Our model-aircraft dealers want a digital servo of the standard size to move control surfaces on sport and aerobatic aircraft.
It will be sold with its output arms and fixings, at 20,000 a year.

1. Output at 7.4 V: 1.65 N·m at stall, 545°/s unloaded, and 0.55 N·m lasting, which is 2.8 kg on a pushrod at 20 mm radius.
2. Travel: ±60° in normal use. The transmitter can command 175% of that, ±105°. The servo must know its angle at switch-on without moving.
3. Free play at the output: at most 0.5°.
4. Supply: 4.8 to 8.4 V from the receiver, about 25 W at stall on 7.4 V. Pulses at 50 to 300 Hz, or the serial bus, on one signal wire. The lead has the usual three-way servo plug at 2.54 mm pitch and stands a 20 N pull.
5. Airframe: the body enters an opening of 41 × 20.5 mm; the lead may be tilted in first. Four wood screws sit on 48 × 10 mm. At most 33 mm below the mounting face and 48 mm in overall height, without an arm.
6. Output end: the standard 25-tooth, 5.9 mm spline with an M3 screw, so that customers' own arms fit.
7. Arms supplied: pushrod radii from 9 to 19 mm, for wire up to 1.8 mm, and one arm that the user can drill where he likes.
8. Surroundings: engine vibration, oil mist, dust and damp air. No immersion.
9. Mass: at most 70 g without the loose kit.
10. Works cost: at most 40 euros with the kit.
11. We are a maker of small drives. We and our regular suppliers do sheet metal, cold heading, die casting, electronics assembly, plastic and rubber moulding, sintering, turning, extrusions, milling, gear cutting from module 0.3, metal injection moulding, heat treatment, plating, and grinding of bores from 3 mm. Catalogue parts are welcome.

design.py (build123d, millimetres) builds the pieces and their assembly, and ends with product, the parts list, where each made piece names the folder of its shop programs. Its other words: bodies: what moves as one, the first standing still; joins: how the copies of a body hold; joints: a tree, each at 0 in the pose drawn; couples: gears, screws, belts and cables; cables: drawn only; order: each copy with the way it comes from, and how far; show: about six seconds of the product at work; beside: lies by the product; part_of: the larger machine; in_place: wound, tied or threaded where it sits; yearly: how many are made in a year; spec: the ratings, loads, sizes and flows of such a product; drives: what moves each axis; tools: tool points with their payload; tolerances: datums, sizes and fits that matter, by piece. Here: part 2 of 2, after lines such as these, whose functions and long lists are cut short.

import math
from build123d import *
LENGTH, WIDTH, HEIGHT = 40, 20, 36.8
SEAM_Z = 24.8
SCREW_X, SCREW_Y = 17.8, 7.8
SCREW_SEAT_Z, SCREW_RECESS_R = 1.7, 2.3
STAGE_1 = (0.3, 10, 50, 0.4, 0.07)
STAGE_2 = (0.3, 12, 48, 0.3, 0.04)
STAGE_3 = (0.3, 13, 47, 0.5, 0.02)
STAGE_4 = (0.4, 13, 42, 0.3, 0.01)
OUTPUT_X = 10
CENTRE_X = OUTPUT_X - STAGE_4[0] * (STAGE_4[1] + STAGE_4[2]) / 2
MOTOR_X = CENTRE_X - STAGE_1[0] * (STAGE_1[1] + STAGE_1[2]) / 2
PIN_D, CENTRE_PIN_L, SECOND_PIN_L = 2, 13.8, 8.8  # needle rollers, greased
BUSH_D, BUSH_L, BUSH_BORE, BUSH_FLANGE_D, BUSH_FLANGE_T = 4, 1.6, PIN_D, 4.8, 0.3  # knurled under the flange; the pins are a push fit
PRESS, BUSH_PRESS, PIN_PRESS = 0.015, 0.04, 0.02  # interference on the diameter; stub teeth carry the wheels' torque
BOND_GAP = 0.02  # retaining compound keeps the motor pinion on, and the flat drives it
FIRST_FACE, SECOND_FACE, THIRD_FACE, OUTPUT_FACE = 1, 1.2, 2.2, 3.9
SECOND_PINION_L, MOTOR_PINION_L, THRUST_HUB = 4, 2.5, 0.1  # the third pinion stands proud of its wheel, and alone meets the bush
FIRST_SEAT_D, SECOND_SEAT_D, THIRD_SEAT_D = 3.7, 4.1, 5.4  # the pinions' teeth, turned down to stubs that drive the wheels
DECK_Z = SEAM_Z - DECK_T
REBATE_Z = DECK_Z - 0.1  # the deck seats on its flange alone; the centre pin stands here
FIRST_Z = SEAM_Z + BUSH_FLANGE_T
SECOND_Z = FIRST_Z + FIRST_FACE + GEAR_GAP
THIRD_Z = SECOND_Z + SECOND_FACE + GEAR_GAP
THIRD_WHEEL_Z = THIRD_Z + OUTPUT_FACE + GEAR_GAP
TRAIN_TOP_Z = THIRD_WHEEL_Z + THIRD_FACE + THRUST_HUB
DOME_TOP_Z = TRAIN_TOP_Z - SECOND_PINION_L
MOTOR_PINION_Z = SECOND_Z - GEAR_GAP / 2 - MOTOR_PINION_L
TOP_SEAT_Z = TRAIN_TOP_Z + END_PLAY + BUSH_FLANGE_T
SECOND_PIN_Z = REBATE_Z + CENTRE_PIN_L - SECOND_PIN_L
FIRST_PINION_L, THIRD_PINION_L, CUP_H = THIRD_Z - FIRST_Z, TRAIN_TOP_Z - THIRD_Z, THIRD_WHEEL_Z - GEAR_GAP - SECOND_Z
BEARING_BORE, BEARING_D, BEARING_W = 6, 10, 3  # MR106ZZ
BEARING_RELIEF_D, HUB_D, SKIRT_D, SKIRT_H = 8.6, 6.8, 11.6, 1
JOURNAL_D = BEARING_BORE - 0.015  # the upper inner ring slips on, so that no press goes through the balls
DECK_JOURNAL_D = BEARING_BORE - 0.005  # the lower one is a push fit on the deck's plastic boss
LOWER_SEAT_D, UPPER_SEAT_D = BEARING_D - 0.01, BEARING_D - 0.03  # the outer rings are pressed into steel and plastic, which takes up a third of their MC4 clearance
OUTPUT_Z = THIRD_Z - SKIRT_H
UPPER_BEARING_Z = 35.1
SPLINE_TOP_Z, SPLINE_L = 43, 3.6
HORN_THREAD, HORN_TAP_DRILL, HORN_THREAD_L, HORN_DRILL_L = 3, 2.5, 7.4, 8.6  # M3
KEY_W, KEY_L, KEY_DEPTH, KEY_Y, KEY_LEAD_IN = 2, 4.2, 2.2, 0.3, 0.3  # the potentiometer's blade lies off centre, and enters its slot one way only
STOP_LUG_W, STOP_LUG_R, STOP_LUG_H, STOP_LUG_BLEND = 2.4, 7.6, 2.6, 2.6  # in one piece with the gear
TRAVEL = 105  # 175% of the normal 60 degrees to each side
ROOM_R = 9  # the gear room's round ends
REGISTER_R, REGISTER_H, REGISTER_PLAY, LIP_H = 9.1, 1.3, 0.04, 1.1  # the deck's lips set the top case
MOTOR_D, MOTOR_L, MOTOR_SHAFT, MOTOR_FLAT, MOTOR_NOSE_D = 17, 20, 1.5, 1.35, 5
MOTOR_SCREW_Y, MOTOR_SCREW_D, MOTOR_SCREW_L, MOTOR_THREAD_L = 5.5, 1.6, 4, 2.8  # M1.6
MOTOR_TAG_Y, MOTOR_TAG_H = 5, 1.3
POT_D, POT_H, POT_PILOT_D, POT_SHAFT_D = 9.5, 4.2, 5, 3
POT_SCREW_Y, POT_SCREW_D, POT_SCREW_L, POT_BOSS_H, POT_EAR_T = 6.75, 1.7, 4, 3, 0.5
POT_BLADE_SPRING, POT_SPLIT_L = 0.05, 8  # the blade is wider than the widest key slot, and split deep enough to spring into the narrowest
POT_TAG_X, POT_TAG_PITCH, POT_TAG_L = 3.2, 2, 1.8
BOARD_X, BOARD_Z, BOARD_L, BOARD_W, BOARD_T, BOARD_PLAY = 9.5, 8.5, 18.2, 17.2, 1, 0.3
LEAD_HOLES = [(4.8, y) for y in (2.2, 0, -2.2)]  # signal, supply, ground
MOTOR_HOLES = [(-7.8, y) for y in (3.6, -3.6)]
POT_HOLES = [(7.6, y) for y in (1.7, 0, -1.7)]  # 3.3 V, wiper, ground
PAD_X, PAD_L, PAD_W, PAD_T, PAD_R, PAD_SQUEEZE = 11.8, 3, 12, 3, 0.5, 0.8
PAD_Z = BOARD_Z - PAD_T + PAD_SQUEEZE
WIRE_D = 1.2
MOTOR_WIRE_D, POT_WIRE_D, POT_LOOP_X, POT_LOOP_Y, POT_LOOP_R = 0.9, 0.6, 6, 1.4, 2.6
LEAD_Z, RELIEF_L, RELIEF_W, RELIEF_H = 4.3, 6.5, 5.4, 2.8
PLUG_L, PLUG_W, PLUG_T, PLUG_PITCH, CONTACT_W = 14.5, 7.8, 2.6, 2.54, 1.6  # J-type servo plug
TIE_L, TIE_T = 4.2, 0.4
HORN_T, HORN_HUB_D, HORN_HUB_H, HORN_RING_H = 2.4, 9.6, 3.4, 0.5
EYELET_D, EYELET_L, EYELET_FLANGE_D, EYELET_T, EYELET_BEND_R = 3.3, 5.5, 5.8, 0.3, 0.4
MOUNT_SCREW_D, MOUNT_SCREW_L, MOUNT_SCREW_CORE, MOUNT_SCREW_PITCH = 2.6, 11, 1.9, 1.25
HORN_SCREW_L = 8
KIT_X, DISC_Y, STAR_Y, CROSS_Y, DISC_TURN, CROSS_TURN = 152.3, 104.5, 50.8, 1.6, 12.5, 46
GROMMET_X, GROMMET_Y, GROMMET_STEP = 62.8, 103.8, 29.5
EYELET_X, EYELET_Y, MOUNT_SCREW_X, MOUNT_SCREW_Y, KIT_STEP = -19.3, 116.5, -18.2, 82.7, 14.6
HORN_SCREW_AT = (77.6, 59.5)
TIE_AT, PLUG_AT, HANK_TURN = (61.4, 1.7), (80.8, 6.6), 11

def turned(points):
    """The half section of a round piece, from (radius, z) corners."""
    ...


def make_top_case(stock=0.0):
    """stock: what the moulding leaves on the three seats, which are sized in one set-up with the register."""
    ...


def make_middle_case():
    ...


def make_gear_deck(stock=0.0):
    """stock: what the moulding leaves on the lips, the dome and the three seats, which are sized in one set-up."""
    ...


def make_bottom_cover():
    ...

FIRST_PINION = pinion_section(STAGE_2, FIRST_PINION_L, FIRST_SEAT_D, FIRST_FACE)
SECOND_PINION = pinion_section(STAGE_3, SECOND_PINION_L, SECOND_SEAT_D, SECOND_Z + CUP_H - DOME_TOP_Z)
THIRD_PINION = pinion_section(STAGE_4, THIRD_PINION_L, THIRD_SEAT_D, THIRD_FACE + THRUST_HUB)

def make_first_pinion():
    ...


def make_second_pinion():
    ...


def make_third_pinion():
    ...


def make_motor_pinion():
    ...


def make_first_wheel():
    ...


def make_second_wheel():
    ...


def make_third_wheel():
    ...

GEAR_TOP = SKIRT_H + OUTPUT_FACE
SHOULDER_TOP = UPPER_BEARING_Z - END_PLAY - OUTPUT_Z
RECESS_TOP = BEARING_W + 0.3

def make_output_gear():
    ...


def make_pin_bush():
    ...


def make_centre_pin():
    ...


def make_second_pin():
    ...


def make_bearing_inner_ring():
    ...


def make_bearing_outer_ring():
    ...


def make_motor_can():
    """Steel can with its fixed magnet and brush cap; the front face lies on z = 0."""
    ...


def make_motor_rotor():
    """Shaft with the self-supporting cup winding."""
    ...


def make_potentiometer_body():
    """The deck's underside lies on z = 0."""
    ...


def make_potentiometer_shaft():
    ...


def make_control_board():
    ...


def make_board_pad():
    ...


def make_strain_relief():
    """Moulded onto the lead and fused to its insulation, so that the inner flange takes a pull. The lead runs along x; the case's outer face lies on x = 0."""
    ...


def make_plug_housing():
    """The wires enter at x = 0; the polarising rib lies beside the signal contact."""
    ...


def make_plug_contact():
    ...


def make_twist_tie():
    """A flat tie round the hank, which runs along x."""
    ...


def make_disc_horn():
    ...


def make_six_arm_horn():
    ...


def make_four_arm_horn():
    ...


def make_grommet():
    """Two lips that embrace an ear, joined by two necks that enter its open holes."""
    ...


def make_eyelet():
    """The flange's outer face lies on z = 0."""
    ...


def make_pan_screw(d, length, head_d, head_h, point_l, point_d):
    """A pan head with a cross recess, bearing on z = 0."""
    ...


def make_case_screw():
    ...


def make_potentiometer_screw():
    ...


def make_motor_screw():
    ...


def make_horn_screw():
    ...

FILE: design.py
def make_mounting_screw():
    core, crest, start = MOUNT_SCREW_CORE / 2, MOUNT_SCREW_D / 2, 0.8 - MOUNT_SCREW_L
    with BuildPart() as turn:
        with BuildLine() as path:
            Helix(MOUNT_SCREW_PITCH, MOUNT_SCREW_PITCH, core, center=(0, 0, start))
        sweep(turned([(core - 0.1, start - 0.36), (crest, start - 0.06), (crest, start + 0.06), (core - 0.1, start + 0.36)]), path.line, is_frenet=True)
    with BuildPart() as screw:
        add(make_pan_screw(MOUNT_SCREW_CORE, MOUNT_SCREW_L, 4.7, 2, 0.3, 1.5), rotation=(0, 0, 45))
        for k in range(int((MOUNT_SCREW_L - 0.8) / MOUNT_SCREW_PITCH)):
            with Locations((0, 0, k * MOUNT_SCREW_PITCH)):
                add(turn.part)
    return screw.part


SERVO = Pos(0, 0, WIDTH / 2) * Rot(-90, 0, 0)
OUTPUT_AXIS = [0, 1, 0]
HANK_Z = TIE_T + 1.5 * WIRE_D + 0.1
PLUG = Pos(*PLUG_AT, HANK_Z + 1.5 * WIRE_D + PLUG_T / 2) * Rot(0, 0, HANK_TURN)


def inside(x, z, turn=0.0, y=0.0):
    """A place in the servo."""
    return SERVO * Pos(x, y, z) * Rot(0, 0, turn)


def point(x, y, z):
    return list((SERVO * Pos(x, y, z)).position)


def meshed(wheel_turn, stage, toward):
    """The turn of a pinion that meshes with its wheel; toward is the bearing from the wheel to the pinion."""
    return (toward + 180 + (180 - (wheel_turn - toward) * stage[2]) / stage[1]) % (360 / stage[1])


def lying(shape, x, y, head_d, tip_diameter, length):
    place = Pos(x, y, 0) * Rot(math.degrees(math.atan((head_d - tip_diameter) / 2 / length)) - 90, 0, 0)
    return Pos(0, 0, -(place * shape).bounding_box().min.Z) * place


def wire(d, colour, places, first, last):
    """A wire through places, which leaves along first and arrives along last."""
    spots = [Vector(p) for p in places]
    ways = [Vector(first), *((b - a).normalized() + (c - b).normalized() for a, b, c in zip(spots, spots[1:], spots[2:])), Vector(last)]
    return {"d": d, "finish": colour, "through": [["frame", list(p), list(w.normalized())] for p, w in zip(spots, ways)]}


def hank_loop(x, y, r, start, end, z=HANK_Z):
    return [(x + r * math.cos(math.radians(a)), y + r * math.sin(math.radians(a)), z, -90) for a in range(start, end - 1, -45)]


def through_tie(row, way, z=HANK_Z, roll=-90):
    tie = Pos(*TIE_AT) * Rot(0, 0, HANK_TURN)
    return [(*tuple((tie * Pos(way * along, row * WIRE_D)).position)[:2], z, roll) for along in (-TIE_L / 2 - 0.4, TIE_L / 2 + 0.4)]


# The middle of the three-wire lead, folded into a hank: x, y, z and its roll from lying flat
HANK = [(LENGTH / 2 + RELIEF_L, LEAD_Z, WIDTH / 2, -90), (31, 5.6, 9.6, -90), (36, 7, 8.2, -90), (44.5, 5.5, 4.6, -90), (52, 3.6, 2.6, -90), *through_tie(1.5, 1),
        (72, 7.2, HANK_Z, -90), *hank_loop(81.5, 5.4, 4.9, 100, -80), (72, 0.6, HANK_Z, -90), *through_tie(-1.5, -1),
        (52, -4.2, HANK_Z, -90), *hank_loop(46, -1.7, 4.9, -80, -260), (52, 2.2, HANK_Z, -90), *through_tie(0.5, 1),
        (72, 5.9, HANK_Z, -90), *hank_loop(81.5, 5.4, 3.7, 100, -80), (72, 1.8, HANK_Z, -90), *through_tie(-0.5, -1),
        (52.5, -2.6, 2.6, -90), (47, -5.2, 3.6, -90), (43.4, -4.4, 4.4, -80), (42, -1.4, 5, -65), (44, 1.3, 5.2, -45), (48, 1.6, 5.1, -20), (53, 0.9, 4.9, 0),
        *through_tie(0, 1, HANK_Z + 2 * WIRE_D + 0.05, 0), (72, 4.4, 5, 0)]


def lead_wire(side, colour):
    """One wire of the lead, from its hole in the board to its contact: 1 signal, 0 supply, -1 ground."""
    x, y = LEAD_HOLES[1 - side]
    x, bend = BOARD_X + x, 3.05 * WIRE_D
    places = [point(x, y, BOARD_Z), point(x + 0.29 * bend, (y + side * WIRE_D) / 2, LEAD_Z + 0.29 * bend), point(x + bend, side * WIRE_D, LEAD_Z), point(LENGTH / 2 + 2, side * WIRE_D, LEAD_Z)]
    for before, (x, y, z, roll), after in zip([HANK[0], *HANK], HANK, [*HANK[1:], (*PLUG.position, 0)]):
        left = Vector(before[1] - after[1], after[0] - before[0]).normalized()
        places.append(Vector(x, y, z) + (left * math.cos(math.radians(roll)) + Vector(0, 0, math.sin(math.radians(roll)))) * (side * WIRE_D))
    places += [(PLUG * Pos(along, side * PLUG_PITCH)).position for along in (-0.5, 4.9)]
    return wire(WIRE_D, colour, places, [0, -1, 0], PLUG.x_axis.direction)


def motor_wire(side, colour):
    x, y = MOTOR_HOLES[side < 0]
    x, low, bend = BOARD_X + x, DECK_Z - MOTOR_L - 0.85, 3.3 * MOTOR_WIRE_D
    places = [point(MOTOR_X + 0.8, side * MOTOR_TAG_Y, low), point(x - bend, y, low), point(x, y, low + bend), point(x, y, BOARD_Z)]
    ways = [[1, 0, 0], [1, 0, 0], OUTPUT_AXIS, OUTPUT_AXIS]
    return {"d": MOTOR_WIRE_D, "finish": colour, "through": [["frame", p, w] for p, w in zip(places, ways)]}


def potentiometer_wire(side, colour):
    """Its loop lets the board be drawn out of the case and soldered there."""
    x, y = POT_HOLES[1 - side]
    x, high, loop_y = BOARD_X + x, DECK_Z - POT_H - POT_TAG_L + 0.3, POT_LOOP_Y + side * POT_TAG_PITCH / 2
    low, top = high - 2 * POT_LOOP_R, BOARD_Z + BOARD_T
    places = [point(OUTPUT_X + POT_TAG_X - 0.2, side * POT_TAG_PITCH, high), point(POT_LOOP_X, loop_y, high), point(POT_LOOP_X - POT_LOOP_R, loop_y, high - POT_LOOP_R),
              point(POT_LOOP_X, loop_y, low), point(x - low + top, y, low), point(x, y, top)]
    ways = [[-1, 0, 0], [-1, 0, 0], [0, -1, 0], [1, 0, 0], [1, 0, 0], [0, -1, 0]]
    return {"d": POT_WIRE_D, "finish": colour, "through": [["frame", p, w] for p, w in zip(places, ways)]}


if __name__ == "__main__":
    bush, inner_ring, outer_ring = make_pin_bush(), make_bearing_inner_ring(), make_bearing_outer_ring()
    case_screw, pot_screw, motor_screw, contact = make_case_screw(), make_potentiometer_screw(), make_motor_screw(), make_plug_contact()
    grommet, eyelet, mounting_screw, horn_screw = make_grommet(), make_eyelet(), make_mounting_screw(), make_horn_screw()
    flipped = Rot(180, 0, 0)
    third_turn = meshed(0, STAGE_4, 180)
    second_turn = meshed(third_turn, STAGE_3, 180)
    first_turn = meshed(second_turn, STAGE_2, 0)
    rotor_turn = meshed(first_turn, STAGE_1, 180)
    assembly = Compound(children=[
        SERVO * make_middle_case(),  # Middle case-1
        SERVO * make_top_case(),  # Top case-1
        SERVO * make_bottom_cover(),  # Bottom cover-1
        SERVO * make_gear_deck(),  # Gear deck-1
        *[inside(x * SCREW_X, SCREW_SEAT_Z, y=y * SCREW_Y) * flipped * case_screw for x in (1, -1) for y in (1, -1)],  # Case screw
        inside(CENTRE_X, SEAM_Z - BUSH_L) * bush,  # Pin bush-1
        inside(CENTRE_X, TOP_SEAT_Z + BUSH_L) * flipped * bush,  # Pin bush-2
        inside(MOTOR_X, TOP_SEAT_Z + BUSH_L) * flipped * bush,  # Pin bush-3
        inside(CENTRE_X, REBATE_Z) * make_centre_pin(),  # Centre pin-1
        inside(MOTOR_X, SECOND_PIN_Z) * make_second_pin(),  # Second pin-1
        inside(MOTOR_X, DECK_Z) * make_motor_can(),  # Motor can-1
        inside(MOTOR_X, DECK_Z, rotor_turn) * make_motor_rotor(),  # Motor rotor-1
        *[inside(MOTOR_X, SEAM_Z, y=side * MOTOR_SCREW_Y) * motor_screw for side in (1, -1)],  # Motor screw, thread lock
        inside(MOTOR_X, MOTOR_PINION_Z, rotor_turn) * make_motor_pinion(),  # Motor pinion-1
        inside(CENTRE_X, FIRST_Z, first_turn) * make_first_wheel(),  # First wheel-1
        inside(CENTRE_X, FIRST_Z, first_turn) * make_first_pinion(),  # First pinion-1
        inside(MOTOR_X, SECOND_Z, second_turn) * make_second_wheel(),  # Second wheel-1
        inside(MOTOR_X, DOME_TOP_Z, second_turn) * make_second_pinion(),  # Second pinion-1
        inside(CENTRE_X, THIRD_WHEEL_Z + THIRD_FACE, third_turn) * flipped * make_third_wheel(),  # Third wheel-1
        inside(CENTRE_X, TRAIN_TOP_Z, third_turn) * flipped * make_third_pinion(),  # Third pinion-1
        inside(OUTPUT_X, OUTPUT_Z) * make_output_gear(),  # Output gear-1
        *[inside(OUTPUT_X, z) * inner_ring for z in (OUTPUT_Z, UPPER_BEARING_Z)],  # Bearing inner ring
        *[inside(OUTPUT_X, z) * outer_ring for z in (OUTPUT_Z, UPPER_BEARING_Z)],  # Bearing outer ring
        inside(OUTPUT_X, DECK_Z) * make_potentiometer_body(),  # Potentiometer body-1
        inside(OUTPUT_X, DECK_Z) * make_potentiometer_shaft(),  # Potentiometer shaft-1
        *[inside(OUTPUT_X, DECK_Z - POT_BOSS_H - POT_EAR_T, y=side * POT_SCREW_Y) * flipped * pot_screw for side in (1, -1)],  # Potentiometer screw
        inside(BOARD_X, BOARD_Z) * make_control_board(),  # Control board-1
        inside(PAD_X, PAD_Z) * make_board_pad(),  # Board pad-1
        inside(LENGTH / 2, LEAD_Z) * make_strain_relief(),  # Strain relief-1
        PLUG * make_plug_housing(),  # Plug housing-1
        *[PLUG * Pos(0, side * PLUG_PITCH) * contact for side in (1, 0, -1)],  # Plug contact
        Pos(*TIE_AT) * Rot(0, 0, HANK_TURN) * make_twist_tie(),  # Twist tie-1
        Pos(KIT_X, DISC_Y) * Rot(0, 0, DISC_TURN) * make_disc_horn(),  # Disc horn-1
        Pos(KIT_X, STAR_Y) * make_six_arm_horn(),  # Six-arm horn-1
        Pos(KIT_X, CROSS_Y) * Rot(0, 0, CROSS_TURN) * make_four_arm_horn(),  # Four-arm horn-1
        *[Pos(GROMMET_X + k * GROMMET_STEP, GROMMET_Y) * grommet for k in range(2)],  # Grommet
        *[lying(eyelet, EYELET_X + k * KIT_STEP, EYELET_Y, EYELET_FLANGE_D, EYELET_D, EYELET_L - EYELET_T) * eyelet for k in range(4)],  # Eyelet
        *[lying(mounting_screw, MOUNT_SCREW_X + k * KIT_STEP, MOUNT_SCREW_Y, 4.7, MOUNT_SCREW_D, MOUNT_SCREW_L - 1.2) * mounting_screw for k in range(4)],  # Mounting screw
        lying(horn_screw, *HORN_SCREW_AT, 5.6, HORN_THREAD, HORN_SCREW_L - 0.36) * horn_screw,  # Horn screw, thread lock-1
    ])

STALL_TORQUE, RATED_ARM = 1.65, 20  # N m at 7.4 V, of which a third is taken as lasting; the horn radius for the payload
MOTOR = "coreless brushed DC motor 17 x 20, flatted shaft 1.5, 7.4 V, 21500 rpm, 1.9 ohm, stall 0.0127 N m at 3.9 A"  # 0.011 N m behind lead and bridge, of which the gears pass on 65% or more
POTENTIOMETER = f"servo potentiometer 5k linear, conductive plastic, 270 deg, no end stop, locating peg, shaft 3 with a split blade {KEY_W + POT_BLADE_SPRING:g} +-0.01 wide"
BEARING = "ball bearing MR106ZZ 6 x 10 x 3, radial clearance MC4"
SERVO_PLUG = "J-type servo plug, 3 crimp contacts at 2.54 mm, DC supply 8.4 V 3 A and signal"
KIT = ["Disc horn-1", "Six-arm horn-1", "Four-arm horn-1", "Grommet-1", "Grommet-2", *(f"{name}-{k}" for name in ("Eyelet", "Mounting screw") for k in range(1, 5)), "Horn screw, thread lock-1"]
SEAT_ZONE = 0.025  # in which the axes of the milled seats lie; the last mesh bears 0.037 before it binds
UP, DOWN = OUTPUT_AXIS, [0, -1, 0]


def hinge(name, x, z, **more):
    return {"name": name, "type": "hinge", "on": "frame", "moves": name, "at": point(x, 0, z), "axis": OUTPUT_AXIS, **more}


def mesh(follows, drive, stage, pinion, wheel):
    return {"follows": follows, "drive": drive, "ratio": -stage[2] / stage[1], "between": [pinion, wheel]}


def fit(at, band, position=None):
    """A round face: its band on the drawn size, and the zone in which its axis lies."""
    return {"at": list(at), "size": band, **({"position": position} if position else {})}


def face_at(at, place=0.02):
    return {"at": list(at), "place": place}


def pinion_tolerances(section):
    """Bore and end face are the datums of the seat, the teeth and the length."""
    (bore_r, _), (seat_r, seat_l), length = section[0], section[4], section[-2][1]
    end_r = bore_r + 0.25
    return {"general": "ISO 2768-fH", "datums": [[end_r, 0, 0], [0, 0, length / 2]],
            "features": [fit((0, 0, length / 2), [-0.003, 0.003]), fit((seat_r, 0, seat_l / 2), "js6", 0.01), face_at((end_r, 0, length))]}


def wheel_tolerances(seat_d, top):
    """The teeth are hobbed on the socket."""
    return {"general": "ISO 2768-fH", "features": [fit(((seat_d - PRESS) / 2, 0, top - 0.6), "JS7", 0.02), face_at((seat_d / 2 + 1, 0, top), 0.03)]}


def put(*copies, way=UP, travel=25):
    return {"put": list(copies), "from": way, "travel": travel}


product = {
    "name": "Digital coreless servo for model aircraft, standard size, with horns and mounting kit",
    "yearly": 20000,
    "pieces": {
        "Middle case": {"folder": "middle_case", "material": "aluminium 6063-T6", "finish": "#55565a anodised aluminium"},
        "Top case": {"folder": "top_case", "material": "PBT-GF30", "finish": "#2e2e30 plastic"},  # like the deck, it keeps its gear centres in damp air
        "Bottom cover": {"folder": "bottom_cover", "material": "PA6-GF30", "finish": "#2e2e30 plastic"},
        "Gear deck": {"folder": "gear_deck", "material": "PBT-GF30", "finish": "#2e2e30 plastic"},
        "Pin bush": {"folder": "pin_bush", "material": "brass C360", "finish": "brass"},
        "Motor pinion": {"folder": "motor_pinion", "material": "brass C360", "finish": "brass"},
        "First wheel": {"folder": "first_wheel", "material": "brass C360", "finish": "brass"},
        "First pinion": {"folder": "first_pinion", "material": "case-hardening steel 16MnCr5", "finish": "steel"},
        "Second wheel": {"folder": "second_wheel", "material": "case-hardening steel 16MnCr5", "finish": "steel"},
        "Second pinion": {"folder": "second_pinion", "material": "case-hardening steel 16MnCr5", "finish": "steel"},
        "Third wheel": {"folder": "third_wheel", "material": "case-hardening steel 16MnCr5", "finish": "steel"},
        "Third pinion": {"folder": "third_pinion", "material": "case-hardening steel 16MnCr5", "finish": "steel"},
        "Output gear": {"folder": "output_gear", "material": "case-hardening steel 16MnCr5", "finish": "steel"},
        "Control board": {"folder": "control_board", "material": "FR4", "finish": "green"},
        "Board pad": {"folder": "board_pad", "material": "foam", "finish": "dark grey foam"},
        "Strain relief": {"folder": "strain_relief", "material": "TPU", "finish": "black rubber"},
        "Disc horn": {"folder": "disc_horn", "material": "PBT-GF30", "finish": "#2e2e30 plastic"},
        "Six-arm horn": {"folder": "six_arm_horn", "material": "PBT-GF30", "finish": "#2e2e30 plastic"},
        "Four-arm horn": {"folder": "four_arm_horn", "material": "PBT-GF30", "finish": "#2e2e30 plastic"},
        "Grommet": {"folder": "grommet", "material": "rubber NBR", "finish": "black rubber"},
        "Eyelet": {"folder": "eyelet", "material": "brass C260", "finish": "nickel"},
        "Motor can": {"bought": MOTOR, "material": "steel, nickel plated", "finish": "nickel", "grams": 16,
                      "threads": [{"male": False, "d": MOTOR_SCREW_D, "pitch": 0.35, "from": [0, y, 0], "to": [0, y, -MOTOR_THREAD_L]} for y in (MOTOR_SCREW_Y, -MOTOR_SCREW_Y)]},
        "Motor rotor": {"bought": MOTOR, "material": "copper winding on a steel shaft", "finish": "copper", "grams": 2.5},
        "Potentiometer body": {"bought": POTENTIOMETER, "material": "plastic and steel", "finish": "black plastic", "grams": 0.9},
        "Potentiometer shaft": {"bought": POTENTIOMETER, "material": "stainless steel", "finish": "steel", "grams": 0.6},
        "Bearing inner ring": {"bought": BEARING, "material": "bearing steel", "finish": "steel", "grams": 0.25},
        "Bearing outer ring": {"bought": BEARING, "material": "bearing steel", "finish": "steel", "grams": 0.45},
        "Centre pin": {"bought": "needle roller 2 x 13.8, grade G2, diameter 0/-0.002, DIN 5402", "material": "hardened steel, 60 HRC", "finish": "ground steel", "grams": 0.34},
        "Second pin": {"bought": "needle roller 2 x 8.8, grade G2, diameter 0/-0.002", "material": "hardened steel, 60 HRC", "finish": "ground steel", "grams": 0.22},
        "Motor screw, thread lock": {"bought": "ISO7045 M1.6x4", "finish": "nickel"},
        "Case screw": {"bought": "TAPPING 2x30", "finish": "nickel"},
        "Potentiometer screw": {"bought": "TAPPING 1.7x4", "finish": "nickel"},
        "Horn screw, thread lock": {"bought": "ISO7045 M3x8", "finish": "blackened steel"},
        "Mounting screw": {"bought": "thread-forming pan head screw 2.6 x 11, coarse thread", "material": "steel", "finish": "blackened steel", "grams": 0.5},
        "Plug housing": {"bought": SERVO_PLUG, "material": "PA66", "finish": "#48484a plastic", "grams": 0.25},
        "Plug contact": {"bought": SERVO_PLUG, "material": "phosphor bronze, gold plated", "finish": "gold", "grams": 0.08},
        "Twist tie": {"bought": "plastic-coated twist tie 2 x 60", "material": "steel wire in PVC", "finish": "white plastic", "grams": 0.15},
    },
    "bodies": {
        "frame": ["Middle case-1"],
        "output": ["Output gear-1", "Bearing outer ring-1", "Bearing inner ring-2", "Potentiometer shaft-1"],  # the upper inner ring is a slip fit that turns with the shaft
        "third gear": ["Third pinion-1", "Third wheel-1"],
        "second gear": ["Second pinion-1", "Second wheel-1"],
        "first gear": ["First pinion-1", "First wheel-1"],
        "rotor": ["Motor rotor-1", "Motor pinion-1"],
    },
    "joins": [
        ["Motor pinion-1", "Motor rotor-1", "glue"], ["Board pad-1", "Bottom cover-1", "glue"],
        ["Pin bush-1", "Gear deck-1", "press"], ["Pin bush-2", "Top case-1", "press"], ["Pin bush-3", "Top case-1", "press"], ["Second pin-1", "Gear deck-1", "press"],
        ["First wheel-1", "First pinion-1", "press"], ["Second wheel-1", "Second pinion-1", "press"], ["Third wheel-1", "Third pinion-1", "press"],
        ["Potentiometer shaft-1", "Output gear-1", "press"],  # a split blade that springs in its slot and pulls out by hand
        ["Bearing outer ring-1", "Output gear-1", "press"], ["Bearing outer ring-2", "Top case-1", "press"],
    ],
    "joints": [
        hinge("output", OUTPUT_X, UPPER_BEARING_Z, range=[-TRAVEL, TRAVEL]),  # the controller's limits; the lug meets its blocks at STOP_ANGLE, 27 degrees inside the potentiometer's track
        hinge("third gear", CENTRE_X, THIRD_Z + THIRD_PINION_L / 2),
        hinge("second gear", MOTOR_X, DOME_TOP_Z + SECOND_PINION_L / 2),
        hinge("first gear", CENTRE_X, FIRST_Z + FIRST_PINION_L / 2),
        hinge("rotor", MOTOR_X, DECK_Z),
    ],
    "couples": [
        mesh("third gear", "output", STAGE_4, "Third pinion-1", "Output gear-1"),
        mesh("second gear", "third gear", STAGE_3, "Second pinion-1", "Third wheel-1"),
        mesh("first gear", "second gear", STAGE_2, "First pinion-1", "Second wheel-1"),
        mesh("rotor", "first gear", STAGE_1, "Motor pinion-1", "First wheel-1"),
    ],
    "drives": [{"joint": "output", "by": ["Motor can-1", "Motor rotor-1"], "rated": 0.55, "peak": STALL_TORQUE, "speed": 545, "brake": False}],
    "tools": [{"on": "Output gear-1", "at": point(OUTPUT_X + RATED_ARM, 0, SPLINE_TOP_Z + HORN_T / 2), "payload_kg": 2.8}],  # the lasting pushrod load, where a fitted horn takes it
    # Supply: 4.8 to 8.4 V (7.4 V nominal), 1.1 A lasting and 3.4 A at stall, from the receiver through the plug and the red and black wires to J1 on the board.
    # Logic rail: 3.3 V, 10 mA, from the regulator U1, for the controller U2 and the potentiometer.
    # Command: pulses or the serial bus, through the white wire to J1 and the controller. Its firmware, loaded through TP1, is left out
    # Motor: from the MOSFET bridge Q1 to Q4, whose high sides the gate driver U3 switches, through two wires from M1 to its tags.
    # The controller reads the shunts R5 and R6 in each pulse: it holds the current to 3.5 A, also on reversal, and cuts it back to 1.1 A after 0.6 s of stall.
    # Potentiometer: 3.3 V, wiper and ground through three wires to RV1 and the controller's converter. There is no brake and no stop button.
    "cables": [
        lead_wire(1, "white plastic"), lead_wire(0, "red plastic"), lead_wire(-1, "black plastic"),
        motor_wire(1, "red plastic"), motor_wire(-1, "black plastic"),
        potentiometer_wire(1, "red plastic"), potentiometer_wire(0, "white plastic"), potentiometer_wire(-1, "black plastic"),
    ],
    "order": [
        {"group": "motor", "steps": [{"put": ["Motor can-1", "Motor rotor-1"]}, put("Motor pinion-1")]},
        {"group": "first gear", "steps": [{"put": ["First pinion-1"]}, put("First wheel-1", way=DOWN)]},
        {"group": "second gear", "steps": [{"put": ["Second pinion-1"]}, put("Second wheel-1", way=DOWN)]},
        {"group": "third gear", "steps": [{"put": ["Third pinion-1"]}, put("Third wheel-1")]},
        {"group": "output", "steps": [{"put": ["Output gear-1"]}, put("Bearing outer ring-1", "Bearing inner ring-1", way=DOWN)]},
        {"group": "top", "steps": [{"put": ["Top case-1"]}, put("Pin bush-2", "Pin bush-3", way=DOWN), put("Bearing outer ring-2", "Bearing inner ring-2", way=DOWN)]},
        {"group": "deck", "steps": [
            {"put": ["Gear deck-1"]}, put("Pin bush-1"), put("Potentiometer body-1", "Potentiometer shaft-1", way=DOWN), put("Potentiometer screw-1", "Potentiometer screw-2", way=DOWN),
            put("Second pin-1")]},
        {"group": "cover", "steps": [{"put": ["Bottom cover-1"]}, put("Board pad-1")]},
        {"put": ["Middle case-1"]}, put("@deck"), put("@first gear", way=[0, 0, 1]), put("Centre pin-1"),  # one gripper holds the first gear under the dome while the other pushes its pin home
        put("@motor", way=DOWN), put("Motor screw, thread lock-1", "Motor screw, thread lock-2"),
        put("@second gear"), put("@output"), put("@third gear"), put("@top"),
        put("Control board-1", way=DOWN), put("Strain relief-1", way=DOWN),  # they go in together, with all wires soldered on
        put("@cover", way=DOWN), put(*(f"Case screw-{k}" for k in range(1, 5)), way=DOWN, travel=35),
        put("Plug housing-1", "Plug contact-1", "Plug contact-2", "Plug contact-3", way=[0, 0, 1]), {"put": ["Twist tie-1"], "in_place": "wound"},  # the plug comes crimped on its lead
        put(*KIT, way=[0, 0, 1]),  # packed loose, for the user to fit
    ],
    "show": [{"move": {"output": angle}, "seconds": seconds} for angle, seconds in ((60, 0.8), (-60, 1.2), (TRAVEL, 1.5), (-TRAVEL, 1.8), (0, 1))],
    "beside": KIT,  # in use the servo is screwed into the airframe through its grommets, and carries one horn
    "tolerances": {
        "Middle case": {"general": "ISO 2768-fH", "features": [{"at": [MOTOR_X, 0, DECK_Z - MOTOR_L / 2], "size": "H8", "position": 0.05}]},
        "Gear deck": {"datums": [[0, ROOM_R + 0.5, SEAM_Z], [OUTPUT_X + DECK_JOURNAL_D / 2, 0, OUTPUT_Z + 1], [MOTOR_X, 0, DOME_TOP_Z - 1]], "features": [
            fit((OUTPUT_X + DECK_JOURNAL_D / 2, 0, OUTPUT_Z + 1), "js7", SEAT_ZONE), fit((CENTRE_X, 0, SEAM_Z - 1), "JS8", SEAT_ZONE), fit((MOTOR_X, 0, DOME_TOP_Z - 1), "JS8", SEAT_ZONE),
            *(fit((side * (OUTPUT_X + REGISTER_R - REGISTER_PLAY / 2), 0, SEAM_Z + 0.4), "js7", SEAT_ZONE) for side in (1, -1)),
            face_at((MOTOR_X + PIN_D, 0, DOME_TOP_Z)), face_at((OUTPUT_X + HUB_D / 2 - 0.2, 0, OUTPUT_Z))]},
        "Top case": {"datums": [[0, ROOM_R + 0.5, SEAM_Z], [OUTPUT_X, 0, UPPER_BEARING_Z + 1], [MOTOR_X, 0, TOP_SEAT_Z + 1]], "features": [
            fit((OUTPUT_X, 0, UPPER_BEARING_Z + 1), "JS7", SEAT_ZONE), *(fit((x, 0, TOP_SEAT_Z + 1), "JS8", SEAT_ZONE) for x in (CENTRE_X, MOTOR_X)),
            *(fit((side * (OUTPUT_X + REGISTER_R), 0, SEAM_Z + 0.4), "JS7", SEAT_ZONE) for side in (1, -1)),
            *(face_at((x, BUSH_D / 2 + 0.5, TOP_SEAT_Z), 0.03) for x in (CENTRE_X, MOTOR_X)), face_at((OUTPUT_X + UPPER_SEAT_D / 2 - 0.3, 0, UPPER_BEARING_Z + BEARING_W), 0.03)]},
        "Output gear": {"general": "ISO 2768-fH", "datums": [[LOWER_SEAT_D / 2 - 0.3, 0, BEARING_W], [0, 0, BEARING_W / 2], [STOP_LUG_R - 1, STOP_LUG_W / 2, GEAR_TOP + 1]], "features": [
            fit((0, 0, BEARING_W / 2), "JS5"), fit((JOURNAL_D / 2, 0, SHOULDER_TOP + 1), "js6", 0.01), face_at((HUB_D / 2 - 0.2, 0, SHOULDER_TOP), 0.03),
            face_at((0, KEY_Y + KEY_W / 2, RECESS_TOP + 1), 0.06), fit((KEY_L / 2, KEY_Y, RECESS_TOP + 1), "JS10")]},  # the key slot's round end gives its width
        "Pin bush": {"general": "ISO 2768-fH", "datums": [[BUSH_D / 2 + 0.2, 0, BUSH_L], [0, 0, 1]], "features": [
            fit((0, 0, 1), [0, 0.005]), fit((BUSH_D / 2, 0, 1), "js7", 0.02), face_at((BUSH_D / 2, 0, BUSH_L + BUSH_FLANGE_T))]},
        "Motor pinion": {"general": "ISO 2768-fH", "features": [fit((-(MOTOR_SHAFT + BOND_GAP) / 2, 0, 1), "H8")]},
        "First pinion": pinion_tolerances(FIRST_PINION), "Second pinion": pinion_tolerances(SECOND_PINION), "Third pinion": pinion_tolerances(THIRD_PINION),
        "First wheel": wheel_tolerances(FIRST_SEAT_D, FIRST_FACE), "Second wheel": wheel_tolerances(SECOND_SEAT_D, CUP_H), "Third wheel": wheel_tolerances(THIRD_SEAT_D, THIRD_FACE),
    },
    "part_of": "model aircraft",
    "spec": {"grams": 62, "volts": 7.4, "watts": 25, "loads": [{"joint": "output", "newton_metres": STALL_TORQUE}]},
}
